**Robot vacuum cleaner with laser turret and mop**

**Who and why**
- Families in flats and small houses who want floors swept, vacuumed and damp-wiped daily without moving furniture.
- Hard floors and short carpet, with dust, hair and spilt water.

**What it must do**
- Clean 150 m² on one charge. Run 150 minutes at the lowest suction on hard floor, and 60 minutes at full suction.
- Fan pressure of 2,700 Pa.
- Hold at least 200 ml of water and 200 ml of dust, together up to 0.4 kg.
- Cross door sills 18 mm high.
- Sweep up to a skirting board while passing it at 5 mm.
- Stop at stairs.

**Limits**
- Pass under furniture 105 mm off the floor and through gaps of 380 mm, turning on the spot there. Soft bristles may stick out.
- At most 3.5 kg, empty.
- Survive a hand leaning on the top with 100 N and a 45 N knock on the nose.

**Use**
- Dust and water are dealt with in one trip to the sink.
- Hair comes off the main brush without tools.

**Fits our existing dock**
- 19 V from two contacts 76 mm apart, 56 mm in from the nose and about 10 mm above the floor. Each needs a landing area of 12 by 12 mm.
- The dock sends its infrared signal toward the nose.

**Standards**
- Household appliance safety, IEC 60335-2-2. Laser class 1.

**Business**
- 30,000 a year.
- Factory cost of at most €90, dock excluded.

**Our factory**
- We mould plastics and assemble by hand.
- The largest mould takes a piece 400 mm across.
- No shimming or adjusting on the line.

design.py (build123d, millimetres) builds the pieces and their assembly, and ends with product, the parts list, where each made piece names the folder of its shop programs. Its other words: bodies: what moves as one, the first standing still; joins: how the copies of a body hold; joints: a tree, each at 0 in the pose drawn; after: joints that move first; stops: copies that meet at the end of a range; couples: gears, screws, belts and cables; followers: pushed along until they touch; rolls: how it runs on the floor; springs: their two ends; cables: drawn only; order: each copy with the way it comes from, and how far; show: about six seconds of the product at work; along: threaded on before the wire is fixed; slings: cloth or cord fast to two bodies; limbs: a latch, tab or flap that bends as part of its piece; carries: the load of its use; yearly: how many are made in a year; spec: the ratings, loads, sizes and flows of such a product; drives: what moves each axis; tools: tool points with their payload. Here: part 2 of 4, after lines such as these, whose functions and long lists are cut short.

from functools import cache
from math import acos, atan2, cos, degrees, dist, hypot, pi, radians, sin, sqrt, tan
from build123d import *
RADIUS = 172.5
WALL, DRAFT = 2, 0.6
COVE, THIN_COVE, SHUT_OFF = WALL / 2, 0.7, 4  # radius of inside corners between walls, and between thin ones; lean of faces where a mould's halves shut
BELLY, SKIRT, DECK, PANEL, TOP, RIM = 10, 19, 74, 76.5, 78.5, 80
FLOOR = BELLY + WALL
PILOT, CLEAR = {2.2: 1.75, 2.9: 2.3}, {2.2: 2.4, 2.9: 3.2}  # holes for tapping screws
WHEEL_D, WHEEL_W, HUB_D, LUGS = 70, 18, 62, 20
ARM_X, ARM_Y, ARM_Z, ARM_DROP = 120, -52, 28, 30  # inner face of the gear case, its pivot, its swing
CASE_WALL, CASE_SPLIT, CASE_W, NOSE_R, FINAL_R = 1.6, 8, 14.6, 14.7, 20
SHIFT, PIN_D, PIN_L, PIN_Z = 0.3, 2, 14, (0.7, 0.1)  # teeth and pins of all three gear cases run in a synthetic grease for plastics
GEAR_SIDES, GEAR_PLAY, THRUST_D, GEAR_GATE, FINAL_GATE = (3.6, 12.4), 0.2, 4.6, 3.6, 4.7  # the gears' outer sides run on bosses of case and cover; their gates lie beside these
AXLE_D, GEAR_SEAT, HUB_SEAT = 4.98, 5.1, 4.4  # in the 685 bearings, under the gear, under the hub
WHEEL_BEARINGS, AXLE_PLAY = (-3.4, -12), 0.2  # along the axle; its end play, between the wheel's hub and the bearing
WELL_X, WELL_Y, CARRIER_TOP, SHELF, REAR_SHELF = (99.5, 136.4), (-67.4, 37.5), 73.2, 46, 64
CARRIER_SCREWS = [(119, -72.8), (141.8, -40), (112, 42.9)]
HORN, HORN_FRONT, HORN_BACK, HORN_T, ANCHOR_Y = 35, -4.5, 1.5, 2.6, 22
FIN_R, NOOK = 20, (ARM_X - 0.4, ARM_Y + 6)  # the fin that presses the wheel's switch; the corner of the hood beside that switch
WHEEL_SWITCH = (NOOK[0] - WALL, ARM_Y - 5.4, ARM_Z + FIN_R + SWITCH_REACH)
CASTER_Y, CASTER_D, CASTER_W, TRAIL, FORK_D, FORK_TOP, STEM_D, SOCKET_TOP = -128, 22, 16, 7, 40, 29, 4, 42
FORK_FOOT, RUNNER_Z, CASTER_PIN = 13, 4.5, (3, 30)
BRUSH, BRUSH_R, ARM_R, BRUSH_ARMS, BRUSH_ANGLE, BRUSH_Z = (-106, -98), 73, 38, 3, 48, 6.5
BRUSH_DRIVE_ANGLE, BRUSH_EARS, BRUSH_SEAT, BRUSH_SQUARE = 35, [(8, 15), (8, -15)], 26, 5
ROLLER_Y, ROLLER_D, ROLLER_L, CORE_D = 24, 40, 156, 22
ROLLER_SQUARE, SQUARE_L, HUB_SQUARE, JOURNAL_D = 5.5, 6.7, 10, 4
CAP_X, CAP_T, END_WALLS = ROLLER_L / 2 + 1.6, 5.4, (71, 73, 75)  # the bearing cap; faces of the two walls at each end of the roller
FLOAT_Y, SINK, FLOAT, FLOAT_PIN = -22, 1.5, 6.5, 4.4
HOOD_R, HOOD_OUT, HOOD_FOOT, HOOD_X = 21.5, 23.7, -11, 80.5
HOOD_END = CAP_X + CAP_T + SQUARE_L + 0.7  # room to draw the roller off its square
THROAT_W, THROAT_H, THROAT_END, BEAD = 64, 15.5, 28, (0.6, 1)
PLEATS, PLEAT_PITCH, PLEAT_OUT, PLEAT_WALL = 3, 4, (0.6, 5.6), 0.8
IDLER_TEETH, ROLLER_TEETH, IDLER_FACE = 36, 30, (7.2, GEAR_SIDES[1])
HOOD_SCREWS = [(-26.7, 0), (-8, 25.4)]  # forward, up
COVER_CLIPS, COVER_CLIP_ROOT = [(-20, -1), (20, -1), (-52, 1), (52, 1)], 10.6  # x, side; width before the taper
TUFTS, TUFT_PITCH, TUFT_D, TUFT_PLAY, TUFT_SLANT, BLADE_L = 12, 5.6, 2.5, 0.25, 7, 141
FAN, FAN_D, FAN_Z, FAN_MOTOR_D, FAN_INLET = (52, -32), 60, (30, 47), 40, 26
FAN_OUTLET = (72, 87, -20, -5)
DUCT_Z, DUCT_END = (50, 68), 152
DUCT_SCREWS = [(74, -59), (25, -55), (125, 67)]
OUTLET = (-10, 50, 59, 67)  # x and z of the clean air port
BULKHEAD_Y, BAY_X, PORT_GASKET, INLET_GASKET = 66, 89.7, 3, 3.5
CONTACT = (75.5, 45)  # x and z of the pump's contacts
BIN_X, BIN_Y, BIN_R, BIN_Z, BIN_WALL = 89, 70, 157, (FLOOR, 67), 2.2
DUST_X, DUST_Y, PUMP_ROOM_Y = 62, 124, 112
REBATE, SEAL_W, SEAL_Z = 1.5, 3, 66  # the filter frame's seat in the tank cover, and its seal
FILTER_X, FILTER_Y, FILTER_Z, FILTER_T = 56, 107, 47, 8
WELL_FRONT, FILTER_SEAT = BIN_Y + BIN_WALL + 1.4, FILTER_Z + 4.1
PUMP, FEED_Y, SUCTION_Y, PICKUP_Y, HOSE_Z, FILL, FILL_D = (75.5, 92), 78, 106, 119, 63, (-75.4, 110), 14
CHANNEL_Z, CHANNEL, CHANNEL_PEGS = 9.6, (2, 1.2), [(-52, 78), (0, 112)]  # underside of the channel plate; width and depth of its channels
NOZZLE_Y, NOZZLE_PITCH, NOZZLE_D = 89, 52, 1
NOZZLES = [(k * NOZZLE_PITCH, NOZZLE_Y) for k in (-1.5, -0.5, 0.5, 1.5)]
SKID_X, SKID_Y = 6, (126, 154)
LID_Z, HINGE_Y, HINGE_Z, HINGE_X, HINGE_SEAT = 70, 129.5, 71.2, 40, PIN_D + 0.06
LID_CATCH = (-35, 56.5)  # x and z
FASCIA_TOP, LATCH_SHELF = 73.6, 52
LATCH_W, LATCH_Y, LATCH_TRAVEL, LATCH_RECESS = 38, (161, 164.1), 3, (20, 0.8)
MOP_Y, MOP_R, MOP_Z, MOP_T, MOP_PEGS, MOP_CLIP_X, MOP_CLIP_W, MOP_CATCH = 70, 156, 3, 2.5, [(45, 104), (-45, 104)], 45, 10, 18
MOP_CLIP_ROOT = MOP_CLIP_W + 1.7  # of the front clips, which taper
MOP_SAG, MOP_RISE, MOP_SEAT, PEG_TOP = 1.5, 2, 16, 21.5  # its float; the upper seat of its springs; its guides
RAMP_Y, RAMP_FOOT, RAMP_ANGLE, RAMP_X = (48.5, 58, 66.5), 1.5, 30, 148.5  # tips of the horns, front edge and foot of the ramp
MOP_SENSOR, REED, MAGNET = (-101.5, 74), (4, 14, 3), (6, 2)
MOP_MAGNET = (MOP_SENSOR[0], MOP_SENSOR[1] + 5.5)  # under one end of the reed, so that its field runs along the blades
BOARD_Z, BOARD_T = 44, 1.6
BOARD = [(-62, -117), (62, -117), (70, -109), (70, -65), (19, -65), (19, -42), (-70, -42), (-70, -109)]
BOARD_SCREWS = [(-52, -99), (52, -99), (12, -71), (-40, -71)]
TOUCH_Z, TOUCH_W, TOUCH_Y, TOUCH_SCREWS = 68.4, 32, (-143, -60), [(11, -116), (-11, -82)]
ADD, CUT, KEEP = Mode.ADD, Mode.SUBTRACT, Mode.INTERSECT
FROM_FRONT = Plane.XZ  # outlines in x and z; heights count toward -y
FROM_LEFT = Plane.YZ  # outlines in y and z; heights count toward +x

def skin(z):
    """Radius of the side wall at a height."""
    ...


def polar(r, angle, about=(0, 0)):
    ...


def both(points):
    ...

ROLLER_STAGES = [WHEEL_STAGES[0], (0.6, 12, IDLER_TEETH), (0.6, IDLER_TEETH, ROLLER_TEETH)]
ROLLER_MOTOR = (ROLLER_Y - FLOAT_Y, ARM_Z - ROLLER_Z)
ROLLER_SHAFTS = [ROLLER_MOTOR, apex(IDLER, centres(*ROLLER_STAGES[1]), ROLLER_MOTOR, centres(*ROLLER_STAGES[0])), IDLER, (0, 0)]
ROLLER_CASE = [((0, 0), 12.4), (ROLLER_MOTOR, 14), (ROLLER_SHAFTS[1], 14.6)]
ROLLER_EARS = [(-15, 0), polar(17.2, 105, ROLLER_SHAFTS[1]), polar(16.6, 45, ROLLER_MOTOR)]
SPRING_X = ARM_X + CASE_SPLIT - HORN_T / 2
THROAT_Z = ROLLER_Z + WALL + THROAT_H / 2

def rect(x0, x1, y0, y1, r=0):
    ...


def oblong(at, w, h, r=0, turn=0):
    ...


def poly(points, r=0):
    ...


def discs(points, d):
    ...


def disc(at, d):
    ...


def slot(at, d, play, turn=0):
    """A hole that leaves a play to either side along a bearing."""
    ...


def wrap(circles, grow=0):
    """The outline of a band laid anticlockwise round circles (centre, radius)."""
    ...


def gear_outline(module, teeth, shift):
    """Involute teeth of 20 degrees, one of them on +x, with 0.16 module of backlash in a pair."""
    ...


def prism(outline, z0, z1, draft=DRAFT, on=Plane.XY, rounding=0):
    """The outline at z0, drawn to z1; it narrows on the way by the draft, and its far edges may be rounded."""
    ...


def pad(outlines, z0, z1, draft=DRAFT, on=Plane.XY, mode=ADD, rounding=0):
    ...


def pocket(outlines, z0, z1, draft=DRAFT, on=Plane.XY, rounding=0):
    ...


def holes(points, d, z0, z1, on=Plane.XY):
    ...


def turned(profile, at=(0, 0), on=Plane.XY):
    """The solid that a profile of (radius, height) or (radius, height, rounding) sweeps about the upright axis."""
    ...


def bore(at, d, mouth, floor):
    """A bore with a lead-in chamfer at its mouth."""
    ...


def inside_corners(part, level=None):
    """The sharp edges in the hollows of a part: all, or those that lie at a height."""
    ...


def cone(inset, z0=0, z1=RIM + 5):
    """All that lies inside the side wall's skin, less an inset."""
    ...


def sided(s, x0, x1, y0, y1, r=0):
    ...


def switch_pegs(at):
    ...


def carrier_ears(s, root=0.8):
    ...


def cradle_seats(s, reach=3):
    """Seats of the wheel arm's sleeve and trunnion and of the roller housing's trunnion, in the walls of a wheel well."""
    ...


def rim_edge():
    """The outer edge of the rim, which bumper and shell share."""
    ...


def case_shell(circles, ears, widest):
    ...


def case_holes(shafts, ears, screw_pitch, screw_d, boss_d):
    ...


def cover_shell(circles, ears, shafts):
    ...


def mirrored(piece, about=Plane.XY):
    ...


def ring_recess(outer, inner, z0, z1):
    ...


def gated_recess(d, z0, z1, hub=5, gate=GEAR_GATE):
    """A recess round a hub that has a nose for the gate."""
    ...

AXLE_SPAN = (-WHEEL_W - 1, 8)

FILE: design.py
def axle_profile(journal=AXLE_D):
    (tip, head), bearing = AXLE_SPAN, WHEEL_BEARINGS[1]
    hub, r, gear = HUB_SEAT / 2, journal / 2, GEAR_SEAT / 2
    return [(0, tip), (hub - 0.4, tip), (hub, tip + 0.6), (hub, bearing - 0.1), (r, bearing + 0.6), (r, CASE_WALL + 0.2), (gear, CASE_WALL + 0.4), (gear, head),
            (3.7, head), (3.7, head + 1.2), (3.3, head + 1.6), (0, head + 1.6)]


def make_axle():
    """Knurled under the gear and the hub. It steps down toward its tip, so that the hub's knurl passes gear and bearings."""
    with BuildPart() as part:
        add(turned(axle_profile()))
    return part.part


def make_wheel_hub():
    """Pressed flush with the axle's tip, its nose stops short of the bearing, so that the press doesn't load the balls."""
    r, back, bearing = HUB_D / 2, AXLE_SPAN[0], WHEEL_BEARINGS[1]
    nose = bearing - AXLE_PLAY
    with BuildPart() as part:
        add(turned([(HUB_SEAT / 2 - 0.03, back), (r, back), (r - 0.2, -1), (r - 1.8, -1), (r - 2, back + WALL), (5, back + WALL), (4.9, bearing - 0.5), (3.4, bearing - 0.5), (3.4, nose),
                    (HUB_SEAT / 2 + 0.3, nose), (HUB_SEAT / 2 - 0.03, bearing - 0.5)]))
        pad([oblong(polar((r + 3) / 2, a), r - 5, 1.4, 0, a) for a in range(0, 360, 45)], back + 1, bearing - 1)
        fillet(inside_corners(part).filter_by_position(Axis.Z, back, bearing - 1.5), THIN_COVE)
    return part.part


@cache
def make_tyre():
    r, back = WHEEL_D / 2, AXLE_SPAN[0]
    middle = back + WHEEL_W / 2
    with BuildPart() as part:
        add(turned([(HUB_D / 2, back), (r - 0.1, back, 1.2), (r, middle), (r - 0.1, -1, 1.2), (HUB_D / 2 - 0.2, -1)]))
        # Staggered grooves between the lugs
        for face, end, offset in ((back, middle, 0), (-1, middle, 0.5)):
            pocket([oblong(polar(r, a := 360 * (k + offset) / LUGS), 3.8, 4, 0, a) for k in range(LUGS)], face, end)
    return part.part


def hood_plan(rear, grow):
    """The outline of the hood over wheel and spring, which leaves a nook for the switch."""
    (x0, x1), (x, y), riser = WELL_X, NOOK, ARM_Y + HORN_FRONT - 1.2
    front = [(x0 - grow, y - grow), (x - grow, y - grow), (x - grow, riser - grow), (x1 + grow, riser - grow)]
    corners = [(x1, rear), (ARM_X + 1, rear), (ARM_X + 1, WELL_Y[1])] if rear < WELL_Y[1] else [(x1, rear)]
    return poly(front + [(u + grow, v + grow) for u, v in corners] + [(x0 - grow, WELL_Y[1] + grow)], 1.6)


def fin_window():
    return prism(rect(ARM_X - CASE_SPLIT - 1, ARM_X + CASE_SPLIT + 1, ARM_Y - 12.5, ARM_Y + 2.5, 1), SHELF - 4, ARM_Z + FIN_R + 0.8)


@cache
def make_left_carrier():
    (x0, x1), (y0, y1), (face, y, z) = WELL_X, WELL_Y, WHEEL_SWITCH
    with BuildPart() as part:
        # Hood over wheel and spring, with a low shelf at each end
        for g, feature, cove in ((WALL, pad, 0), (0, pocket, COVE)):
            feature(rect(x0 - g, x1 + g, y0 - g, y1 + g, 1.6 + 0.7 * g), ARM_Z, SHELF - WALL + g, rounding=cove)
            feature(hood_plan(y1, g), ARM_Z, REAR_SHELF - WALL + g, rounding=cove)
            feature(hood_plan(ANCHOR_Y - 2, g), ARM_Z, CARRIER_TOP - 1.8 + 0.9 * g, rounding=cove)
        pad(carrier_ears(1), ARM_Z, ARM_Z + WALL, 0)
        holes(CARRIER_SCREWS, CLEAR[2.9], ARM_Z, ARM_Z + WALL)
        add(cradle_seats(1), mode=CUT)
        # Rib that the gear case bears on under the robot's weight
        pad(rect(SPRING_X + 4.3, x1 + 0.5, -1.2, 1.2), CARRIER_TOP - 1, WHEEL_D / 2 + FINAL_R - 0.02)
        # The spring is laid in from above, through a slot that the deck covers, and its rear loop drops over a post
        pocket(rect(SPRING_X - 3.4, SPRING_X + 3.9, ARM_Y + HORN_FRONT - 0.5, ANCHOR_Y - 4), CARRIER_TOP, CARRIER_TOP - WALL, 0)
        pocket(rect(SPRING_X - 3.4, SPRING_X + 3.9, ANCHOR_Y - 5, ANCHOR_Y + 0.1), CARRIER_TOP, REAR_SHELF - WALL)
        pad(disc((SPRING_X, ANCHOR_Y + 1.8), 3.2), REAR_SHELF, CARRIER_TOP)
        # The switch hangs on a bracket over the fin's window
        pad(rect(face, face + WALL, y - 6.6, y + 6.6), SHELF, z + 3)
        pad(discs(switch_pegs((y, z)), 1.95), face + 1, face - 5, 0, FROM_LEFT)
        add(fin_window(), mode=CUT)
    return part.part


def make_right_carrier():
    return mirrored(make_left_carrier(), Plane.YZ)


# Caster

def make_caster_fork():
    foot, cheek, reach = FORK_FOOT, CASTER_W / 2 + 0.3, FORK_D / 2 - 3.2
    with BuildPart() as part:
        pad(disc((0, 0), FORK_D), foot, FORK_TOP)
        chamfer(part.edges().group_by(Axis.Z)[-1], 1)
        room = disc((0, 0), FORK_D - 3.2)
        pocket([(room & rect(a, b, -FORK_D, FORK_D)).face() for a, b in ((-cheek, cheek), (cheek + 2, FORK_D), (-FORK_D, -cheek - 2))], foot, FORK_TOP - WALL)
        # The cheeks go on as runners, which lift the roller onto a threshold
        runner = prism(poly([(-reach, foot), (-3, RUNNER_Z), (TRAIL + 3, RUNNER_Z), (reach, foot)]), -FORK_D, FORK_D, 0, FROM_LEFT)
        add([prism(sided(s, cheek, cheek + 2, -FORK_D, FORK_D), foot, RUNNER_Z) & runner for s in (1, -1)])
        pad(disc((0, 0), 8.4), FORK_TOP - 1, CASTER_D + 1.6)
        bore((0, 0), STEM_D - 0.08, FORK_TOP, foot)
        holes([(TRAIL, CASTER_D / 2)], CASTER_PIN[0] - 0.06, -FORK_D, FORK_D, FROM_LEFT)
    return part.part


def make_caster_roller():
    r, h = CASTER_D / 2, CASTER_W / 2
    with BuildPart() as part:
        with BuildSketch(Plane.XZ):
            with BuildLine():
                ThreePointArc((r - 1.7, -h + 0.2), (r, 0), (r - 1.7, h - 0.2))
                half = [(r - 3.2, h - 0.2), (r - 3.4, 1), (3.4, 1), (3.3, h), (CASTER_PIN[0] / 2 + 0.1, h)]
                Polyline((r - 1.7, h - 0.2), *half, *((x, -z) for x, z in half[::-1]), (r - 1.7, -h + 0.2))
            make_face()
        revolve()
    return part.part


STEM_SPAN, STEM_GROOVE, GROOVE_D, CORD = (CASTER_D + 1.8, SOCKET_TOP + 2.6), (SOCKET_TOP - 0.1, SOCKET_TOP + 1), 3.2, 0.7


def stem_profile(groove=True):
    r, (foot, top), (g0, g1) = STEM_D / 2, STEM_SPAN, STEM_GROOVE
    return [(0, foot), (r - 0.3, foot), (r, foot + 0.5), (r, FORK_TOP), (3.4, FORK_TOP), (3.4, FORK_TOP + 1), (r, FORK_TOP + 1),
            *([(r, g0), (GROOVE_D / 2, g0), (GROOVE_D / 2, g1), (r, g1)] if groove else []), (r, top - 0.4), (r - 0.3, top), (0, top)]


def make_caster_stem():
    with BuildPart() as part:
        add(turned(stem_profile()))
    return part.part


# Side brush

def make_brush_core():
    with BuildPart() as part:
        pad(disc((0, 0), 16), BRUSH_Z - 1, BRUSH_Z + 1, 0)
        pad(disc((0, 0), 10), BRUSH_Z + 1, FLOOR)
        pad(disc((0, 0), 10), BRUSH_Z - 1, BRUSH_Z - 2.5, 0)
        holes([polar(6.5, 60 + 120 * k) for k in range(BRUSH_ARMS)], 1.6, 0, FLOOR)  # keys for the rubber
        pocket(oblong((0, 0), BRUSH_SQUARE + 0.15, BRUSH_SQUARE + 0.15), FLOOR, BRUSH_Z + 1)
        holes([(0, 0)], 4.6, 0, BRUSH_Z - 0.6)
        holes([(0, 0)], 2.2, 0, FLOOR)
    return part.part


def brush_places():
    return [Rot(0, 0, 360 * k / BRUSH_ARMS) for k in range(BRUSH_ARMS)]


def make_brush_arms():
    along = Plane((0, 0, BRUSH_Z), (0, 1, 0), (1, 0, 0))
    with BuildPart() as part:
        add(turned([(0, BRUSH_Z - 2.5), (11, BRUSH_Z - 2.5), (13, BRUSH_Z - 1), (13, BRUSH_Z + 1), (11, BRUSH_Z + 2.5), (0, BRUSH_Z + 2.5)]))
        add([place * prism(disc((0, 0), 4.8), 9, ARM_R, 0.8, along) for place in brush_places()])
        add([place * prism(disc((0, 0), 2.2), ARM_R - 7, ARM_R, 0, along) for place in brush_places()], mode=CUT)
        add(make_brush_core(), mode=CUT)
        holes([(0, 0)], 9, 0, FLOOR)
    return part.part


def make_brush_tuft():
    with BuildPart() as part:
        for x, z, w, h in ((ARM_R, BRUSH_Z, 2.2, 2.2), (ARM_R + 16, BRUSH_Z - 2.2, 4.6, 2.8), (BRUSH_R, 1.5, 9.5, 2.8)):
            with BuildSketch(Plane.YZ.offset(x)), Locations((0, z)):
                Ellipse(w / 2, h / 2)
        loft()
        pad(disc((0, BRUSH_Z), 2.2), ARM_R - 7, ARM_R, 0, FROM_LEFT)
    return part.part


# Roller module: the origin lies in the middle of the roller

def hood_section(r, foot_r):
    return Face(Wire([Edge.make_three_point_arc((r, 0), (0, r), (-r, 0)), *Wire.make_polygon([(-r, 0), (-foot_r, HOOD_FOOT), (foot_r, HOOD_FOOT), (r, 0)], close=False).edges()]))


def hood_room():
    return prism(hood_section(HOOD_R, HOOD_R + 0.2), -HOOD_X - 1, HOOD_END + 1, 0, FROM_LEFT) & prism(rect(-100, HOOD_END, -40, 40), HOOD_FOOT, 30)


def throat():
    return prism(oblong((0, WALL + THROAT_H / 2), THROAT_W, THROAT_H, 2), -THROAT_END, -8, on=FROM_FRONT)


@cache
def make_roller_housing():
    pivot, side = (-ROLLER_MOTOR[0], ROLLER_MOTOR[1]), WELL_X[0] - 2.5
    with BuildPart() as part:
        pad(hood_section(HOOD_OUT, HOOD_OUT - 0.4), -HOOD_X, HOOD_END + 3, 0, FROM_LEFT)
        end = rect(-100, HOOD_END + WALL, -40, 40)
        add(prism(end, 0, 30) + prism(end, 0, HOOD_FOOT), mode=KEEP)
        # Arm and trunnion
        edge = [(side, pivot[0] - 5), (side, -30), (HOOD_END + WALL, -16)]
        pad(poly([(HOOD_X - 1, -16), (HOOD_X - 1, -22), (90, -30), (90, pivot[0] - 5), *edge]), 0, WALL, 0)
        pad(poly([*edge, *((x - 2.2, y) for x, y in edge[::-1])]), 0, pivot[1] + 4)
        pad(disc(pivot, FLOAT_PIN), side - 1, WELL_X[0] - 0.1, 0, FROM_LEFT)
        # Throat, lugs and fin that end the float, lugs for the cover's clips, bosses for the gear case
        pad(rect(-THROAT_W / 2 - WALL, THROAT_W / 2 + WALL, 0, THROAT_END), 0, THROAT_H + 2 * WALL)
        fillet(inside_corners(part, THROAT_H + 2 * WALL), COVE)
        pad(oblong((0, WALL + THROAT_H / 2), THROAT_W + 2 * (WALL + BEAD[0]), THROAT_H + 2 * (WALL + BEAD[0]), 1), -THROAT_END + 0.1, -THROAT_END + BEAD[1], 0, FROM_FRONT)  # holds the bellows
        pad([sided(s, 67, 73, HOOD_R + 1, 33) for s in (1, -1)], 0, WALL, 0)
        rise = ROLLER_MOTOR[0] * sin(radians(FLOAT))
        pad(rect(44, 60, -1, 1), HOOD_R + 1, ROLLER_MOTOR[1] + (DUCT_Z[0] - ARM_Z - rise - sin(radians(FLOAT))) / cos(radians(FLOAT)), 0)
        pad([oblong((x, s * HOOD_OUT), 10, 1.8) for x, s in COVER_CLIPS], 0, WALL, 0)
        (u0, _), (u1, v1) = HOOD_SCREWS
        pad(wrap([((-u0, 0), 2.5), ((HOOD_R + 1, 0), 2)]), -HOOD_X, -HOOD_X + 6, 2, FROM_LEFT)
        pad(wrap([((-u1, v1), 2.3), ((-u1, v1 - 5), 2.6)]), -HOOD_X, -HOOD_X + 6, 2, FROM_LEFT)
        add([hood_room(), throat()], mode=CUT)
        fillet(inside_corners(part).filter_by_position(Axis.X, HOOD_END - 0.5, HOOD_END), THIN_COVE)
        holes([(-u, v) for u, v in HOOD_SCREWS], PILOT[2.2], -HOOD_X, -HOOD_X + 6, FROM_LEFT)
    return part.part


def make_roller_cover():
    inner = HOOD_OUT + 1
    with BuildPart() as part:
        pad(rect(-HOOD_X + 0.3, HOOD_END + WALL, -inner - 1.4, inner + 1.4, 2), HOOD_FOOT - WALL, HOOD_FOOT, 0)
        pocket(oblong((0, 0), ROLLER_L + 1, 34.8, 2), HOOD_FOOT - WALL, HOOD_FOOT, 0)
        # Two ribs inside the hood take what a threshold pushes
        pad([rect(0.8 - HOOD_X, HOOD_X - 1.6, *sorted((s * (HOOD_R - 1.5), s * HOOD_R))) for s in (1, -1)], HOOD_FOOT, HOOD_FOOT + 2.5, 0)
        # A rib behind the bearing cap keeps the roller on its square
        pad(rect(CAP_X + CAP_T + 0.1, CAP_X + CAP_T + 1.9, -10, 10), HOOD_FOOT, 0)
        # Four clips, each over a window that frees its barb; a pull on the cover lets them go
        for x, s in COVER_CLIPS:
            clip = [(inner + 0.1, HOOD_FOOT), (inner + 1.4, HOOD_FOOT), (inner + 1.2, 5.5), (inner + 0.2, 5.5), (inner - 0.7, WALL + 1.1), (inner - 0.7, WALL + 0.6), (inner - 0.05, WALL - 0.05)]
            add(prism(poly([(s * y, z) for y, z in clip]), x - 6, x + 6, 0, FROM_LEFT) & prism(oblong((x, 0), COVER_CLIP_ROOT, 80), HOOD_FOOT, 6, SHUT_OFF))
            pocket(oblong((x, s * (inner - 0.9)), COVER_CLIP_ROOT + 1, 2.2), HOOD_FOOT - WALL, HOOD_FOOT, 3)
    return part.part


LIP_SECTION = [(17.6, -13), (22.6, -13), (22.6, -14.2), (20.4, -14.2), (22.4, -19.4), (21.4, -19.4), (19.2, -14.2), (17.6, -14.2)]
BLADE_SECTION = [(7, -1.8), (8.6, -1.8), (8.6, -0.7), (ROLLER_D / 2 - 0.1, -0.7), (ROLLER_D / 2 - 0.1, 0.7), (8.6, 0.7), (8.6, 1.8), (7, 1.8)]


def make_roller_lip():
    with BuildPart() as part:
        pad(poly(LIP_SECTION), -ROLLER_L / 2, ROLLER_L / 2, 0, FROM_LEFT)
    return part.part


def make_roller_blade():
    with BuildPart() as part:
        pad(poly(BLADE_SECTION), -BLADE_L / 2, BLADE_L / 2, 0, FROM_LEFT)
    return part.part


def tuft_rows():
    """Places of the two rows of a half, which form a V."""
    return [Location((s * 36, 0, 0), -s * TUFT_SLANT) for s in (1, -1)]


def tufts():
    return [((k - (TUFTS - 1) / 2) * TUFT_PITCH, 0) for k in range(TUFTS)]


def hub_seat():
    return prism(rect(-ROLLER_L / 2 - 3, 1 - END_WALLS[0], -HUB_SQUARE / 2 - 0.08, HUB_SQUARE / 2 + 0.08), 0, HUB_SQUARE / 2 + 0.02)


def make_roller_half():
    half, r, (inner, middle, outer) = ROLLER_L / 2, CORE_D / 2, END_WALLS
    with BuildPart() as part:
        guard = [(r, half - 2.8), (r + 3, half - 2.2), (r + 3, half - 1), (0, half)]
        add(turned([*guard, *((x, -z) for x, z in guard[::-1])], on=FROM_LEFT))
        split(bisect_by=Plane.XY)
        # Three rooms, the small ones for the collars of hub and journal; ribs behind the blades
        hollow = prism(disc((0, 0), CORE_D - 4), -half, half, 0, FROM_LEFT)
        add([prism(rect(a, b, -r, r), 0, r) & hollow for a, b in ((-outer, -middle), (-inner, inner), (middle, outer))], mode=CUT)
        back = BLADE_SECTION[0][0]
        pegs, sockets = both([(36, back - 2)]), both([(36, 2 - back)])
        ribs = [oblong((0, 0), 1.8, 2 * back), *discs(pegs + sockets, 4)]
        add([prism(rib, r - 1, 0) & prism(disc((0, 0), CORE_D - 2), -half, half, 0, FROM_LEFT) for rib in ribs])
        pocket([oblong((0, s * r), BLADE_L + 0.4, 2 * (r - back)) for s in (1, -1)], 0, 0.7, 0)
        pad(discs(pegs, 1.8), 0, -1.8, 0)
        holes(sockets, 1.9, 0, 2.2)
        # One end seats the hub, the other the journal
        add(hub_seat(), mode=CUT)
        holes([(0, 0)], JOURNAL_D + 0.02, inner - 1, half, FROM_LEFT)
        # The two middle tufts locate a row; the others stand in slots along it
        pocket([row * slot(at, TUFT_D + 0.1, TUFT_PLAY if abs(at[0]) > TUFT_PITCH else 0) for row in tuft_rows() for at in tufts()], 4, r, 0)
    return part.part


def make_roller_hub():
    """The socket of the drive, in one piece, welded in between the two halves. z runs along the roller."""
    mouth, (inner, middle, outer), socket = -ROLLER_L / 2, END_WALLS, ROLLER_SQUARE + 0.12
    with BuildPart() as part:
        pad(oblong((0, 0), HUB_SQUARE, HUB_SQUARE, 0.5), mouth, 0.5 - inner, 0)
        pad(disc((0, 0), 15), 0.03 - outer, -middle - 0.03, 0)
        pocket(oblong((0, 0), socket, socket), mouth, 1 - inner)
        pocket(oblong((0, 0), socket + 0.7, socket + 0.7), mouth, mouth + 0.4, 45)
    return part.part


def journal_profile():
    """Its collar lies shut in between the two halves; its shoulder stands against the inner ring of the 683 bearing."""
    (inner, middle, outer), r, neck, tip = END_WALLS, JOURNAL_D / 2, 1.48, CAP_X + 3.6
    return [(0, inner - 1), (r, inner - 1), (r, middle + 0.05), (3, middle + 0.05), (3, outer - 0.05), (r, outer - 0.05), (r, CAP_X - 0.05), (neck, CAP_X - 0.05), (neck, tip - 0.5), (neck - 0.3, tip), (0, tip)]


def make_roller_journal():
    with BuildPart() as part:
        add(turned(journal_profile()))
    return part.part


def make_bristle_row():
    with BuildPart() as part:
        pad(oblong((0, 0), TUFTS * TUFT_PITCH - 2, 3), 5.5, 6.9, 0)
        # Trimmed to the roller's diameter
        for u, v in tufts():
            pad(disc((u, v), TUFT_D), 6.9, sqrt((ROLLER_D / 2) ** 2 - (abs(u) * sin(radians(TUFT_SLANT)) + TUFT_D / 2) ** 2), 0)
    return part.part


def make_bearing_cap():
    """It closes the hood beside the roller, and slides back with it once the cover is off. z runs along the roller, from the face next to it outward."""
    r = HOOD_R - 0.12
    with BuildPart() as part:
        pad(hood_section(r, r + 0.2), 0, CAP_T)
        pocket((hood_section(r - 1.6, r - 1.4) & rect(-r, r, HOOD_FOOT + 1.6, r)).face(), CAP_T, 1.8)
        pad(disc((0, 0), 10.4), 0, CAP_T)
        bore((0, 0), 7.05, 0, 3)
        pocket(disc((0, 0), 6), 3, CAP_T - 1.3)
    return part.part


@cache
def make_roller_gear_case():
    with BuildPart() as part:
        # The plate closes the end of the hood
        pad([hood_section(HOOD_OUT, HOOD_OUT - 0.4), *discs(HOOD_SCREWS, 7)], 0, CASE_WALL, 0)
        case_shell(ROLLER_CASE, ROLLER_EARS, 0)
        # Seat of a 688 bearing
        pad(disc((0, 0), 19), CASE_WALL, 6)
        bore((0, 0), 16.1, 6, 1)
        holes([(0, 0)], 13, 0, 1)
        holes(HOOD_SCREWS, CLEAR[2.2], 0, CASE_WALL)
        case_holes(ROLLER_SHAFTS, ROLLER_EARS, 16, 2.5, 10)
    return part.part


def make_roller_gear_cover():
    shoulder = WELL_X[0] - 2.5 - HOOD_X
    with BuildPart() as part:
        cover_shell(ROLLER_CASE, ROLLER_EARS, ROLLER_SHAFTS)
        holes([(0, 0)], 4.2, CASE_SPLIT, CASE_W)
        pad(disc(ROLLER_MOTOR, 7.4), CASE_W, shoulder, 0)
        pad(disc(ROLLER_MOTOR, FLOAT_PIN), shoulder, shoulder + 2.4, 0)
        holes([ROLLER_MOTOR], 2, CASE_SPLIT, shoulder + 1)
    return part.part


def make_idler_gear():
    with BuildPart() as part:
        pad(gear_outline(ROLLER_STAGES[1][0], IDLER_TEETH, -SHIFT), *IDLER_FACE, 0)
        pad(disc((0, 0), 4.6), IDLER_FACE[0], 1.8)
        gated_recess(16, 9.5, GEAR_SIDES[1])
        holes([(0, 0)], PIN_D + 0.1, 0, CASE_W)
    return part.part


def make_roller_gear():
    root = ROLLER_L / 2 + 0.2 - HOOD_X
    tip = root - SQUARE_L
    with BuildPart() as part:
        pad(gear_outline(ROLLER_STAGES[2][0], ROLLER_TEETH, SHIFT), *IDLER_FACE, 0)
        pad(disc((0, 0), 6), 12.4, 12.8, 0)
        pad(disc((0, 0), 4), 12.8, CASE_W - 0.1, 0)
        ring_recess(13.6, 6, 9.5, 12.4)
        pad(disc((0, 0), 9.8), IDLER_FACE[0], 6, 2)
        pad(disc((0, 0), 7.96), 6, 1, 0)
        pad(disc((0, 0), 7.9), 1, root, 0.6)
        pad(oblong((0, 0), ROLLER_SQUARE, ROLLER_SQUARE), root, tip + 0.4)
        pad(oblong((0, 0), ROLLER_SQUARE - 0.14, ROLLER_SQUARE - 0.14), tip + 0.4, tip, 30)
        pocket(disc((0, 0), 2.8), tip, 11, 0.6)
    return part.part


BELLOWS_SPAN = (-4, BULKHEAD_Y - ROLLER_Y - THROAT_END)


def bellows_rows(depth):
    """Height along the throat, and how far the wall stands out from the throat's bore there. depth: 0 on the outer face, 1 on the inner one."""
    (cuff, mouth), (root, crest), t = BELLOWS_SPAN, PLEAT_OUT, PLEAT_WALL * depth
    root, crest, neck, bead = root + PLEAT_WALL - t, crest - t, WALL + 1.6 - 1.8 * depth, WALL + 1.6 - (1.6 - BEAD[0]) * depth
    rows = [(cuff, neck), (-BEAD[1] - 0.5, neck), (-BEAD[1], bead)]
    for k in range(PLEATS):
        z = PLEAT_PITCH * k + 1.6
        rows += [(z - 1.5 + t, root if k else bead), (z - 1.25 + t, crest), (z + 1.25 - t, crest), (z + 1.5 - t, root)]
    return rows + [(mouth, root)]


def bellows_body(depth):
    with BuildPart() as part:
        for z, out in bellows_rows(depth):
            with BuildSketch(Plane.XY.offset(z)):
                RectangleRounded(THROAT_W + 2 * out, THROAT_H + 2 * out, out if z > 0.2 + depth else out - 1.7)  # the cuff has the throat's corners
        loft(ruled=True)
    return part.part


def make_bellows():
    """A thin sleeve of 30 Shore A with deep pleats. z runs rearward from the end of the throat. The cuff is stretched over the throat's bead; the flange lies on the bulkhead."""
    mouth = BELLOWS_SPAN[1]
    with BuildPart() as part:
        add(bellows_body(0))
        pad(oblong((0, 0), THROAT_W + 10, THROAT_H + 10, 5), mouth - 1.2, mouth, 0)
        add(bellows_body(1), mode=CUT)
    return part.part


# Air ducts

def intake_channel():
    x0, x1 = OUTLET[:2]
    return [(38.6, -40), (44, -47), (60, -47), (67, -40), (67, 42), (x1, 60), (x1, BULKHEAD_Y + 3), (x0, BULKHEAD_Y + 3), (x0, 50), (32, 43.5), (38.6, 35)]


def exhaust_channel():
    return [(69, -23), (94, -23), (94, 43), (DUCT_END + 3, 43), (DUCT_END + 3, 61), (80, 61), (69, 48)]


def duct_outline():
    x0, x1, end = OUTLET[0] - 1.8, OUTLET[1] + 1.8, BULKHEAD_Y - 1.3
    return poly([(36.8, -40.6), (43.1, -48.8), (60.7, -48.8), (68.8, -40.7), (68.8, -24.8), (95.8, -24.8), (95.8, 41.2), (DUCT_END, 41.2), (DUCT_END, 62.8), (79.2, 62.8),
                 (65.6, 46.6), (x1, 60.7), (x1, end), (x0, end), (x0, 48.5), (31, 41.8), (36.8, 34.4)])


def fan_outlet(grow=0):
    x0, x1, y0, y1 = FAN_OUTLET
    return rect(x0 - grow, x1 + grow, y0 - grow, y1 + grow, 2)


@cache
def make_duct():
    foot, top = DUCT_Z
    with BuildPart() as part:
        pad(duct_outline(), foot, top)
        pad([wrap([(screw, 4), (root, 6)]) for screw, root in zip(DUCT_SCREWS, ((62, -42), (44, -42), (125, 59)))], foot, foot + 1.6, 0)
        pocket([poly(intake_channel(), 2), poly(exhaust_channel(), 2)], top, foot + 1.6, rounding=THIN_COVE)
        holes(DUCT_SCREWS, CLEAR[2.9], foot, top)
        pocket([disc(FAN, FAN_INLET + 0.4), fan_outlet(1.2)], foot, foot + 1.6 + THIN_COVE, 0)
    return part.part


def make_duct_lid():
    top = DUCT_Z[1]
    with BuildPart() as part:
        pad(duct_outline(), top, top + 1.6, 0)
        # Ribs that locate it in the channels
        pad([rect(38.8, 40, -30, 30), rect(92.6, 93.8, -15, 35), rect(46, 58, -46.8, -45.6), rect(100, 130, 59.6, 60.8)], top, top - 1.5, 0)
    return part.part


def inlet_hole():
    return oblong((0, THROAT_Z), THROAT_W + 1.2, THROAT_H + 1.2, 0.6)


def port_hole():
    x0, x1, z0, z1 = OUTLET
    return rect(x0, x1, z0 - 1, z1, 2)


def make_bulkhead():
    """z runs forward from its rear face."""
    with BuildPart() as part:
        pad(rect(-BAY_X + 0.2, BAY_X - 0.2, FLOOR, DECK, 1), 0, 2, 0)
        # Ribs against the push of the gaskets
        foot, level = FLOOR + 4.5, DUCT_Z[0] - 3
        pad([*(rect(x - 0.9, x + 0.9, foot, DECK - 4) for x in (-78, -60, -41, 58)), rect(40.1, 41.9, foot, level)], 2, 8)
        pad(rect(-78, 58, level - 0.9, level + 0.9), 2, 7)
        fillet(inside_corners(part), THIN_COVE)
        pocket([inlet_hole(), port_hole(), oblong(CONTACT, 12.15, 5.15)], 0, 2, 0)
    return part.part


def die_cut(outline, cutouts, thickness):
    with BuildPart() as part:
        with BuildSketch():
            add(outline)
            for cutout in cutouts:
                add(cutout, mode=CUT)
        extrude(amount=thickness)
    return part.part


# Foam seals are drawn at their free thickness, into what squeezes them by about 30%

def make_fan_gasket():
    x0, x1, y0, y1 = FAN_OUTLET
    outline = poly([(36.8, -40.6), (43.1, -48.8), (60.7, -48.8), (68.8, -40.7), (68.8, y0 - 4), (x1 + 4, y0 - 4), (x1 + 4, y1 + 4), (x0 - 5, y1 + 4), (x0 - 5, -8), (36.8, -8)], 1)
    return die_cut(outline, [disc(FAN, FAN_INLET + 0.4), fan_outlet(1.2)], 4.2)


def make_fan_mount():
    return die_cut(disc((0, 0), FAN_MOTOR_D + 8), [disc((0, 0), FAN_MOTOR_D + 0.4)], 3)


def make_port_gasket():
    x0, x1, z0, z1 = OUTLET
    return die_cut(rect(x0 - 4, x1 + 4, z0 - 4.5, z1 + 3.2, 2), [port_hole()], PORT_GASKET)


def make_inlet_gasket():
    return die_cut(oblong((0, THROAT_Z), THROAT_W + 13, THROAT_H + 13, 4), [inlet_hole()], INLET_GASKET)


def make_duct_gasket():
    return die_cut(rect(OUTLET[0] - 4, OUTLET[1] + 4, DUCT_Z[0] - 1, DUCT_Z[1] + 3.5, 2), [port_hole()], 2)


def make_muffler():
    """Lines the floor of the exhaust channel."""
    return die_cut(oblong((0, 0), 22, 42, 2), [], 3)


def make_battery_pad():
    return die_cut(oblong((0, 0), 100, 30, 2), [], 3)


# Container

def bin_outline(inset=0, r=3):
    face = (disc((0, 0), 2 * (BIN_R - inset)) & rect(-BIN_X + inset, BIN_X - inset, BIN_Y + inset, RADIUS)).face()
    return face.fillet_2d(r, face.vertices()) if r else face


def water_room(inset=0):
    wall = BIN_WALL + inset
    return (bin_outline(wall, 0) - rect(-DUST_X - wall, DUST_X + wall, 0, DUST_Y + wall) - rect(0, BIN_X, 0, PUMP_ROOM_Y + wall)).face()


def bin_rooms():
    front, water = BIN_Y + BIN_WALL, water_room()
    return [rect(-DUST_X, DUST_X, front, DUST_Y, 2), rect(DUST_X + BIN_WALL, BIN_X - BIN_WALL, front, PUMP_ROOM_Y, 2), water.fillet_2d(2, water.vertices())]


def frame_seat(inset=0, front=0):
    """The rebate in the tank cover that the filter frame lies in."""
    return rect(REBATE + inset - DUST_X, DUST_X - REBATE - inset, front, DUST_Y - REBATE - inset, 1)


def port_span():
    """The stretch of the dust chamber's rim that the port's own seal closes."""
    return rect(OUTLET[0] - 4, OUTLET[1] + 4, 0, WELL_FRONT + 4)

def seal_notches():
    return [prism(face, BIN_Z[1], SEAL_Z, 0) for face in (frame_seat(0, BIN_Y - 2) & rect(-BIN_X, BIN_X, 0, BIN_Y + 3)).cut(port_span()).faces()]


def tub_port():
    return prism(rect(*OUTLET[:2], BIN_Y - 1, BIN_Y + 4), BIN_Z[1], OUTLET[2], SHUT_OFF)


@cache
def make_tub():
    foot, top = BIN_Z
    floor, spigots = foot + BIN_WALL, [(PUMP[0], y) for y in (FEED_Y, SUCTION_Y)]
    with BuildPart() as part:
        pad(bin_outline(), top, foot)
        # Dust chamber, dry room for the pump, water tank
        pocket(bin_rooms(), top, floor, rounding=COVE)
        # Socket of the pump. The water comes and goes under the floor, so nothing crosses the walls of its room, which has a drain
        pad(disc(PUMP, 18.4), floor, floor + 3, 0)
        bore(PUMP, 15.6, floor + 3, floor)
        pad(discs(spigots, 2.6), floor, floor + 3, 0)
        holes(spigots, 1.2, foot, floor + 3)
        holes([(PUMP[0], PICKUP_Y), (PUMP[0] - 7.5, SUCTION_Y + 2)], 2, foot, floor)
        holes(CHANNEL_PEGS, 2.1, foot, foot + 1.1)
        # Guides of the mop plate's pegs, with the seats of its springs
        pad(discs(MOP_PEGS, 9.4), floor, MOP_SEAT + 1.6)
        fillet(inside_corners(part, floor).filter_by_position(Axis.X, -DUST_X, DUST_X), COVE)
        pad(discs(MOP_PEGS, 7.6), floor, PEG_TOP + MOP_RISE + 2)
        for at in MOP_PEGS:
            bore(at, 6, foot, MOP_SEAT)
        pocket(discs(MOP_PEGS, 4.3), MOP_SEAT, PEG_TOP + MOP_RISE + 0.4)
        # Ribs that guide the latch
        pad([sided(s, 12, 14, BIN_R - 1.9, LATCH_Y[0] - 0.04) for s in (1, -1)], top, LATCH_SHELF + 2)
        # Lug for the lid's catch, recesses for the mop plate's front clips
        x, z = LID_CATCH
        pad(poly([(BIN_Y + 1, z), (BIN_Y - 1, z), (BIN_Y - 1, z + 0.6), (BIN_Y + 0.2, z + 3.6), (BIN_Y + 1, z + 3.6)]), x - 4.5, x + 4.5, 0, FROM_LEFT)
        pocket([sided(s, MOP_CLIP_X - 5.5, MOP_CLIP_X + 5.5, MOP_CATCH, MOP_CATCH + MOP_SAG + MOP_RISE + 5) for s in (1, -1)], -BIN_Y, -BIN_Y - 1.4, 0, FROM_FRONT)
        # Inlet, window for the contacts, clean air port, land of the rim's seal
        pocket([oblong((0, THROAT_Z), THROAT_W, THROAT_H - 1.5, 2), oblong(CONTACT, 12.15, 5.15)], -BIN_Y, -BIN_Y - 3.4, 0, FROM_FRONT)
        add(tub_port(), mode=CUT)
        add(seal_notches(), mode=CUT)
    return part.part


def channels():
    """From the tank to the pump, and from the pump by two forks to the nozzles, so that the way to each is the same."""
    x, fork, w = PUMP[0], (FEED_Y + NOZZLE_Y) / 2, CHANNEL[0] / 2
    runs = [(x, x, SUCTION_Y, PICKUP_Y), (0, x, FEED_Y, FEED_Y), (0, 0, FEED_Y, fork), (-NOZZLE_PITCH, NOZZLE_PITCH, fork, fork)]
    for u in (-NOZZLE_PITCH, NOZZLE_PITCH):
        runs += [(u, u, fork, NOZZLE_Y), (u - NOZZLE_PITCH / 2, u + NOZZLE_PITCH / 2, NOZZLE_Y, NOZZLE_Y)]
    return [rect(x0 - w, x1 + w, y0 - w, y1 + w) for x0, x1, y0, y1 in runs]


def make_channel_plate():
    """Welded under the tub, whose floor closes its channels."""
    top, half, front, (nose, tail) = BIN_Z[0], NOZZLES[-1][0] + 4, FEED_Y - 5, SKID_Y
    low = MOP_RISE
    with BuildPart() as part:
        pad([rect(-half, half, front, NOZZLE_Y + 4, 2), rect(PUMP[0] - 4, PUMP[0] + 4, NOZZLE_Y, PICKUP_Y + 4, 2), rect(-SKID_X - 2, SKID_X + 2, NOZZLE_Y, tail + 0.5, 2)], top, CHANNEL_Z, 0)
        pocket(poly([(front - 1, CHANNEL_Z), (front + 1.5, CHANNEL_Z), (front - 1, CHANNEL_Z + 1.5)]), -half - 1, half + 1, 0, FROM_LEFT)
        pocket(channels(), top, top - CHANNEL[1], 0)
        holes(NOZZLES, NOZZLE_D, CHANNEL_Z, top)
        pad(discs(CHANNEL_PEGS, 2), top, top + 1, 0)
        # Two runners carry the tail when the container is full and the mop is off
        runner = prism(poly([(nose, CHANNEL_Z), (tail - 10, low), (tail - 6, low), (tail, CHANNEL_Z)]), -half, half, 0, FROM_LEFT)
        add([prism(sided(s, SKID_X - 2.2, SKID_X, nose - 1, tail + 1), CHANNEL_Z, low) & runner for s in (1, -1)])
    return part.part


def hinge_lugs(x0, x1, r, foot):
    for s in (1, -1):
        pad(wrap([((HINGE_Y, HINGE_Z), r), foot]), s * x0, s * x1, 0, FROM_LEFT)


def make_tank_cover():
    top = BIN_Z[1]
    with BuildPart() as part:
        for x in (HINGE_X - 6.2, HINGE_X + 3.2):
            hinge_lugs(x, x + 3, 2.3, ((HINGE_Y, top), 2.9))
        split(bisect_by=Plane.XY.offset(top + 1))
        pad(bin_outline(), top, top + WALL, 0)
        holes([(HINGE_Y, HINGE_Z)], HINGE_SEAT, -BIN_X, BIN_X, FROM_LEFT)
        holes([FILL], FILL_D, top, top + WALL)
        # It is welded on the whole width of every wall; a lip all round the tank locates it and traps the flash
        lip = water_room(0.15)
        pad((lip.fillet_2d(2, lip.vertices()) - water_room(1.35)).faces(), top, top - 1.5, 0)
        # A shelf hangs into the dust chamber, for the filter frame and its seal
        pad(rect(0.15 - DUST_X, DUST_X - 0.15, BIN_Y + BIN_WALL + 0.1, DUST_Y - 0.15, 2), top, SEAL_Z - 1.4, 0)
        pocket(frame_seat(), top + WALL, SEAL_Z, 0)
        pocket(frame_seat(SEAL_W + 0.2), top, SEAL_Z - 1.4, 0)
    return part.part


def catch_window():
    x, z = LID_CATCH
    return prism(rect(x - 5, x + 5, z - 0.05, z + 4.4), -BIN_Y - 0.5, -20, 0, FROM_FRONT)


def make_dust_lid():
    with BuildPart() as part:
        pad(rect(-DUST_X, DUST_X, BIN_Y + 0.2, DUST_Y + 1, 3), LID_Z, LID_Z + 1.8, 0)
        hinge_lugs(HINGE_X - 3, HINGE_X + 3, 2, ((DUST_Y, LID_Z + 0.9), 0.9))
        holes([(HINGE_Y, HINGE_Z)], PIN_D + 0.2, -BIN_X, BIN_X, FROM_LEFT)
        # Ribs that run under the deck, fins that hold the filter on its seal
        for x in (-50, -25, 0, 25, 50):
            pad(poly([(BIN_Y + 4, LID_Z + 1.8), (DUST_Y - 4, LID_Z + 1.8), (DUST_Y - 4, DECK - 0.3), (BIN_Y + 12, DECK - 0.3)]), x - 0.7, x + 0.7, 0, FROM_LEFT)
        pad([rect(x - 0.8, x + 0.8, WELL_FRONT + 4, FILTER_Y - 3) for x in (3.5 - FILTER_X, OUTLET[0] - 4, FILTER_X - 3.5)], LID_Z, FILTER_SEAT + FILTER_T)
        # A rib holds the rear edge of the filter frame on its seal
        pad(rect(4 - FILTER_X, FILTER_X - 4, DUST_Y - 4, DUST_Y - 2.6), LID_Z, BIN_Z[1] + WALL, 0)
        # The catch snaps over the tub's lug, and is lifted off it by its tip
        x, z = LID_CATCH
        pad(rect(x - 10, x + 10, BIN_Y - 1.6, BIN_Y + 1), LID_Z, LID_Z + 1.8, 0)
        pad(rect(x - 10, x + 10, BIN_Y - 1.6, BIN_Y - 0.1), LID_Z, z - 4)
        add(catch_window(), mode=CUT)
    return part.part


def filter_well(inset=0):
    return rect(-FILTER_X + inset, FILTER_X - inset, WELL_FRONT + inset, FILTER_Y - inset, 2)


def frame_port():
    return prism(rect(*OUTLET[:2], BIN_Y + BIN_WALL + 0.1, WELL_FRONT + 4), BIN_Z[1] + WALL, OUTLET[2], SHUT_OFF)


def make_filter_frame():
    top = BIN_Z[1]
    with BuildPart() as part:
        pad(frame_seat(0.3, BIN_Y), top, top + WALL, 0)
        pad(filter_well(), top, FILTER_Z)
        pocket(filter_well(1.5), top + WALL, FILTER_Z + 1.5)
        fillet(inside_corners(part), THIN_COVE)
        pocket([oblong((x, (WELL_FRONT + FILTER_Y) / 2), 23, 21, 2) for x in (-37.8, -12.6, 12.6, 37.8)], FILTER_Z, FILTER_Z + 1.5, 0)
        add(frame_port(), mode=CUT)
    return part.part


def make_mesh():
    return die_cut(filter_well(5.1), [], 0.5)


def make_sponge():
    return die_cut(filter_well(5.1), [], 2)


def make_filter_seal():
    return die_cut(filter_well(1.8), [filter_well(5)], 3.6)


def make_port_seal():
    """Keeps the dust chamber's air from the clean air port, between tub and filter frame."""
    (x0, x1, z0, _), top = OUTLET, BIN_Z[1]
    return die_cut(rect(x0 - 4, x1 + 4, z0 - 4, top), [rect(x0, x1, z0, top + 1)], 2)


def make_rim_seal():
    """Runs round the dust chamber under the filter frame, from one end of the port's seal to the other."""
    return die_cut(frame_seat(0.2, BIN_Y), [frame_seat(SEAL_W + 0.2, BIN_Y + SEAL_W + 0.2), port_span()], 1.5)


def make_lid_gasket():
    return die_cut(rect(-FILTER_X - 2, FILTER_X + 2, BIN_Y + 0.2, FILTER_Y + 2, 2), [filter_well(1.2)], 1.5)


def make_dust_flap():
    return die_cut(oblong((0, 0), THROAT_W + 4, THROAT_H + 6, 2), [], 0.5)


def make_fill_plug():
    r = FILL_D / 2
    with BuildPart() as part:
        add(turned([(0, 1.6), (r + 2.4, 1.6), (r + 3, 0), (r + 0.25, 0), (r + 0.25, -WALL), (r + 0.8, -WALL), (r + 0.8, -2.5), (r - 0.6, -4), (r - 1.8, -4), (r - 1.9, 0), (0, 0)]))
        pad(rect(-4, 4, r, r + 9, 2), 0, 1.2, 0)  # grip
        holes([(0, 0)], 1.3, 0, 2)  # lets air in as the water leaves
    return part.part


def latch_spring_z():
    return LATCH_SHELF, LATCH_SHELF + 12


def fascia_grip(grow=0):
    return oblong((0, 33), 44 + 2 * grow, 16 + 2 * grow, 5 + grow)


@cache
def make_fascia():
    foot, top = BIN_Z
    back, front = -RADIUS, -120
    with BuildPart() as part:
        add(cone(0))
        pad(rect(-BAY_X + 0.2, BAY_X - 0.2, SKIRT - 0.1, FASCIA_TOP + 0.1), back, front, on=FROM_FRONT, mode=KEEP)
        # Hollow between three flanges
        levels = (SKIRT + 1.8, LATCH_SHELF - 1.6), (LATCH_SHELF - 0.45, FASCIA_TOP - 1.6)
        rooms = [prism(rect(-BAY_X + 2, BAY_X - 2, *level), front, back, on=FROM_FRONT) & cone(WALL) for level in levels]
        rounded = [room.fillet(COVE, room.edges().filter_by_position(Axis.Y, 1 - front, RADIUS)) for room in rooms]
        add([room - prism(fascia_grip(WALL), back, -159.5, on=FROM_FRONT) for room in rounded], mode=CUT)
        fillet(inside_corners(part), THIN_COVE)
        add(rooms[1] & prism(oblong((0, RADIUS), LATCH_W + 18, RADIUS), DECK - 6, DECK, 0), mode=CUT)  # room for the latch's ears
        add(turned([(0, foot), (BIN_R - (top - foot) * tan(radians(DRAFT)), foot), (BIN_R, top), (BIN_R + 0.1, top), (BIN_R + 0.1, RIM), (0, RIM)]), mode=CUT)
        pocket(fascia_grip(), back, -161.5, on=FROM_FRONT, rounding=COVE)
        # Notches for the latch and for the mop plate's clips
        guide = LATCH_Y[1] + 0.2
        pocket(rect(-LATCH_W / 2 - 6.3, LATCH_W / 2 + 6.3, 150, guide), FASCIA_TOP - 3, RIM, 0)
        pocket([sided(s, 9.7, 16.3, 150, guide) for s in (1, -1)], LATCH_SHELF - 3, LATCH_SHELF + 1, 0)
        pocket([oblong((s * MOP_CLIP_X, 150), 11, 17) for s in (1, -1)], SKIRT - 1, SKIRT + 3, 0)
    return part.part


def make_latch():
    """z runs forward from its rear face. The shoulders catch behind the shell's rim; the ears stop under the fascia's flange."""
    half, (_, seat) = LATCH_W / 2, latch_spring_z()
    thick, ear = LATCH_Y[1] - LATCH_Y[0], FASCIA_TOP - 2.05
    side = [(half, RIM), (half, PANEL), (half + 6, PANEL), (half + 6, ear), (half + 8, ear), (half + 8, ear - 4), (16, seat - 2), (16, LATCH_SHELF - 4), (10, LATCH_SHELF - 4), (10, seat)]
    with BuildPart() as part:
        pad(poly(side + [(-x, z) for x, z in side[::-1]]), 0, thick)
        # Lead-in on the shoulders
        for s in (1, -1):
            pocket(poly([(PANEL + 0.01, 0.7), (PANEL + 0.01, thick + 0.1), (DECK - 0.4, thick + 0.1)]), s * half, s * (half + 7), 0, Plane((0, 0, 0), (0, 1, 0), (1, 0, 0)))
        # The button runs out to the edge of the rim
        add(prism(rect(-half, half, FASCIA_TOP + LATCH_TRAVEL, RIM), 0, -5) & (FROM_FRONT.offset(-LATCH_Y[1]).location.inverse() * turned([(0, PANEL), (skin(PANEL), PANEL), *rim_edge(), (0, RIM)])))
        pocket(rect(-LATCH_RECESS[0] / 2, LATCH_RECESS[0] / 2, RIM - LATCH_RECESS[1], RIM + 2, 0.5), thick, 0.2)  # for the fingertip
        pad(disc((0, thick / 2), 2.8), -seat - 0.5, -seat + 3, 0, FROM_FRONT)
    return part.part


def mop_outline(radius, front):
    return (disc((0, 0), 2 * radius) & rect(-RADIUS, RADIUS, front, RADIUS)).face()


def skid_notch():
    return rect(-SKID_X - 1.5, SKID_X + 1.5, SKID_Y[0] - 1, RADIUS, 3)


def ramp(y):
    """A point on the underside of the mop plate's ramp."""
    return y, RAMP_FOOT + (RAMP_Y[2] - y) * tan(radians(RAMP_ANGLE))


def make_mop_plate():
    """It floats under the container on two sprung pegs, and hangs by its clips when the robot is lifted."""
    top, rim, catch, (horn, nose, foot) = MOP_Z + MOP_T, CHANNEL_Z - MOP_RISE, SKIRT + 2.25 + MOP_SAG, RAMP_Y
    with BuildPart() as part:
        pad(mop_outline(MOP_R, MOP_Y - 1), MOP_Z, rim)
        pocket(mop_outline(MOP_R - 2, nose), rim, top)
        pad([rect(x - 0.7, x + 0.7, MOP_Y - 1, sqrt(MOP_R**2 - x**2) - 1.2) for x in (-112, -60, -12, 12, 60, 112)], top, rim - 0.2, 0)
        pocket(skid_notch(), rim, MOP_Z)
        # A ramp lifts it over thresholds and guards the cloth's edge; its two horns reach up past the belly
        bar = [ramp(nose), ramp(foot), (MOP_Y - 0.3, RAMP_FOOT), (MOP_Y - 0.2, top), (foot - 3, top), (nose + 2, rim), (nose, rim)]
        tip = ramp(horn)[1] + 1
        horns = prism(poly([ramp(horn), ramp(foot), (foot + 1, top), (horn + 1.5, tip), (horn, tip)]), -RAMP_X, RAMP_X, 0, FROM_LEFT)
        add(prism(poly(bar), -RAMP_X, RAMP_X, 0, FROM_LEFT) & prism(rect(-RAMP_X, RAMP_X, 0, RADIUS), RAMP_FOOT, rim))
        add([horns & prism(sided(s, RAMP_X - 2.4, RAMP_X, 0, RADIUS), RAMP_FOOT, tip) for s in (1, -1)])
        # Pegs, whose roots grip the springs; a funnel under each nozzle; the magnet's cup
        for at in MOP_PEGS:
            add(turned([(0, top), (2.22, top), (2.2, top + 1.5), (2.05, top + 2), (1.92, PEG_TOP - 0.6), (1.4, PEG_TOP), (0, PEG_TOP)], at))
        pad(discs([*NOZZLES, MOP_MAGNET], 9), top, rim, 0)
        pocket(discs(NOZZLES, 6.4), rim, MOP_Z, 10)
        holes([MOP_MAGNET], MAGNET[0] + 0.1, top, rim)
        # The rear clips catch over the fascia's flange and are pressed free; the front ones pull out of the tub's recesses
        for s in (1, -1):
            x = s * MOP_CLIP_X
            pad(oblong((x, 152.6), MOP_CLIP_W, 11.4), MOP_Z, top, 0)
            clip = [(156.6, top), (158.3, top), (158.45, catch), (159.6, catch), (159.6, catch + 0.5), (158.2, catch + 3.5), (157, catch + 3.5)]
            add(prism(poly(clip), x - 5, x + 5, 0, FROM_LEFT) & prism(oblong((x, 157), MOP_CLIP_W, 20), top, catch + 4))
            y, z = BIN_Y, MOP_CATCH + MOP_SAG
            clip = [(y - 1.3, top), (y + 0.2, top), (y + 0.35, z - 0.15), (y + 1.3, z + 0.6), (y + 1.3, z + 1.2), (y + 0.1, z + 4), (y - 1.1, z + 4)]
            add(prism(poly(clip), x - 7, x + 7, 0, FROM_LEFT) & prism(oblong((x, y), MOP_CLIP_ROOT, 20), top, z + 5, SHUT_OFF))
            pocket(oblong((x, y + 1.4), MOP_CLIP_ROOT + 1, 2.66), MOP_Z, top, 3)
    return part.part


def make_mop_cloth():
    face = mop_outline(MOP_R + 1, MOP_Y)
    return die_cut(face.fillet_2d(4, face.vertices()), [skid_notch()], MOP_Z)


# Circuit boards

def make_main_board():
    return die_cut(poly(BOARD), discs(BOARD_SCREWS, 3.2), BOARD_T)


def make_touch_board():
    return die_cut(rect(-TOUCH_W / 2, TOUCH_W / 2, *TOUCH_Y), discs(TOUCH_SCREWS, 2.4), BOARD_T)


# Bought parts

def solid_of(*profiles):
    with BuildPart() as part:
        add([turned(p) for p in profiles])
    return part.part


def tube(outer, inner, z0, z1):
    return solid_of([(inner / 2, z0), (outer / 2, z0), (outer / 2, z1), (inner / 2, z1)])


@cache
def make_screw(d, length, head_d, head_h, tip):
    """Pan head with a cross recess."""
    with BuildPart() as part:
        add(turned([(0, -length), (tip[0], -length), (d / 2, -length + tip[1]), (d / 2, 0), (head_d / 2, 0), (head_d / 2, head_h * 0.55), (head_d / 3, head_h), (0, head_h)]))
        pocket([oblong((0, 0), d, d / 4), oblong((0, 0), d / 4, d)], head_h, head_h / 2, 0)
    return part.part


def make_tapping_screw(d, length):
    return make_screw(d, length, *{2.2: (4.2, 1.8), 2.9: (5.5, 2.4)}[d], (d / 10, 0.8 * d))


def make_machine_screw(d, length):
    return make_screw(d, length, *{2: (4, 1.6), 2.5: (5, 2.1), 3: (5.6, 2.4)}[d], (0.38 * d, 0.12 * d))


def make_pin(d, length):
    r, c = d / 2, d / 10
    return solid_of([(0, 0), (r - c, 0), (r, c), (r, length - c), (r - c, length), (0, length)])


BEARINGS = {683: (3, 4.3, 7, 3), 685: (5, 6.9, 11, 5), 688: (8, 10.6, 16, 5)}  # bore, over the inner ring, outside, width


def make_inner_ring(number):
    bore, ring, _, width = BEARINGS[number]
    return tube(ring, bore, 0, width)


def make_outer_ring(number):
    _, ring, outside, width = BEARINGS[number]
    return tube(outside, ring + 0.1, 0, width)


def make_grip_ring():
    """It swells above the socket and keeps the caster in; a pull draws the caster out for cleaning."""
    with BuildPart() as part:
        Torus((GROOVE_D + CORD) / 2, CORD / 2)
    return part.part


def motor_can(d, length, boss, shaft, pitch, screw):
    with BuildPart() as part:
        add(turned([(0, -length), (d / 2, -length), (d / 2, -0.6), (d / 2 - 0.6, 0), (boss / 2, 0), (boss / 2, 1.6), (0, 1.6)]))
        holes([(0, pitch / 2), (0, -pitch / 2)], screw, -4, 0)
        holes([(0, 0)], shaft + 0.06, -length, 2)
        holes([(0, 0)], d - 7, 4 - length, -5)
        pad([oblong((s * (d / 2 - 2.5), 0), 0.5, 2.8) for s in (1, -1)], -length, -length - 2, 0)
    return part.part


def make_wheel_motor():
    with BuildPart() as part:
        add(motor_can(24.4, 31, 6.4, 2, 17, 3))
        # Hall board on the terminals, with its two sensors
        add(tube(23, 4, -33, -32))
        pad([oblong(polar(7.5, a), 1.6, 4, 0, a) for a in (90, 135)], -33, -36, 0)
    return part.part


def make_wheel_rotor():
    """Shaft and armature, with the encoder's magnet disc."""
    return solid_of([(0, -36), (6, -36), (6, -33.6), (1, -33.6), (1, -26.8), (3, -26.8), (3, -22), (8.3, -22), (8.3, -5.2), (1, -5.2), (1, 7.4), (0, 7.4)])


def make_roller_motor():
    return motor_can(27.7, 38, 10, 2.3, 16, 2.5)


def make_roller_rotor():
    return solid_of([(0, -38), (1.15, -38), (1.15, -33.8), (3.5, -33.8), (3.5, -28), (10, -28), (10, -5.2), (1.15, -5.2), (1.15, 7.4), (0, 7.4)])


def make_brush_drive():
    foot, motor = BRUSH_SEAT - 3, (22, 0)
    with BuildPart() as part:
        pad(wrap([((0, 0), 10), (motor, 11)]), foot, foot + 12, 0)
        pad([wrap([(ear, 3.6), ((ear[0], 0), 4)]) for ear in BRUSH_EARS], BRUSH_SEAT, BRUSH_SEAT + 2, 0)
        pad(disc(motor, 20), foot + 12, foot + 37, 0)
        pad(disc(motor, 7), foot + 37, foot + 39, 0)
        pad(disc((0, 0), 10), foot, FLOOR + 1.5, 0)
        holes(BRUSH_EARS, CLEAR[2.9], foot, foot + 12)
        holes([(0, 0)], 7.3, FLOOR, foot + 8)
    return part.part


def make_brush_shaft():
    with BuildPart() as part:
        pad(disc((0, 0), 7.2), FLOOR + 0.1, BRUSH_SEAT + 4.9, 0)
        pad(oblong((0, 0), BRUSH_SQUARE, BRUSH_SQUARE), FLOOR + 0.1, BRUSH_Z + 1, 0)
        holes([(0, 0)], 2, BRUSH_Z, BRUSH_Z + 7)
    return part.part


def make_fan_housing():
    foot, top = FAN_Z
    shift = Location((-FAN[0], -FAN[1]))
    with BuildPart() as part:
        pad([disc((0, 0), FAN_D), shift * fan_outlet(4)], foot, top, 0)
        pad(disc((0, 0), FAN_MOTOR_D), foot, foot - 14, 0)
        pad([disc((0, 0), FAN_INLET), shift * fan_outlet(1)], top, DUCT_Z[0] + 1.6, 0)
        # Volute, inlet and outlet
        pocket(disc((0, 0), FAN_D - 3), foot + 1.5, top - 1.5, 0)
        pocket([disc((0, 0), FAN_INLET - 2.4), shift * fan_outlet()], foot + 1.5, DUCT_Z[0] + 2, 0)
        holes([(0, 0)], 3.06, foot - 12, foot + 2)
    return part.part


def make_impeller():
    foot, top = FAN_Z[0] + 2.5, FAN_Z[1] - 2.5
    with BuildPart() as part:
        add(turned([(0, foot - 14.4), (1.5, foot - 14.4), (1.5, foot), (23, foot), (23, foot + 1), (6, foot + 1), (2, foot + 6), (0, foot + 6)]))
        add(tube(46, FAN_INLET - 2, top - 1, top))
        pad([oblong(polar(16, 40 * k), 15, 0.9, 0, 40 * k + 42) for k in range(9)], foot + 1, top - 1, 0)
    return part.part
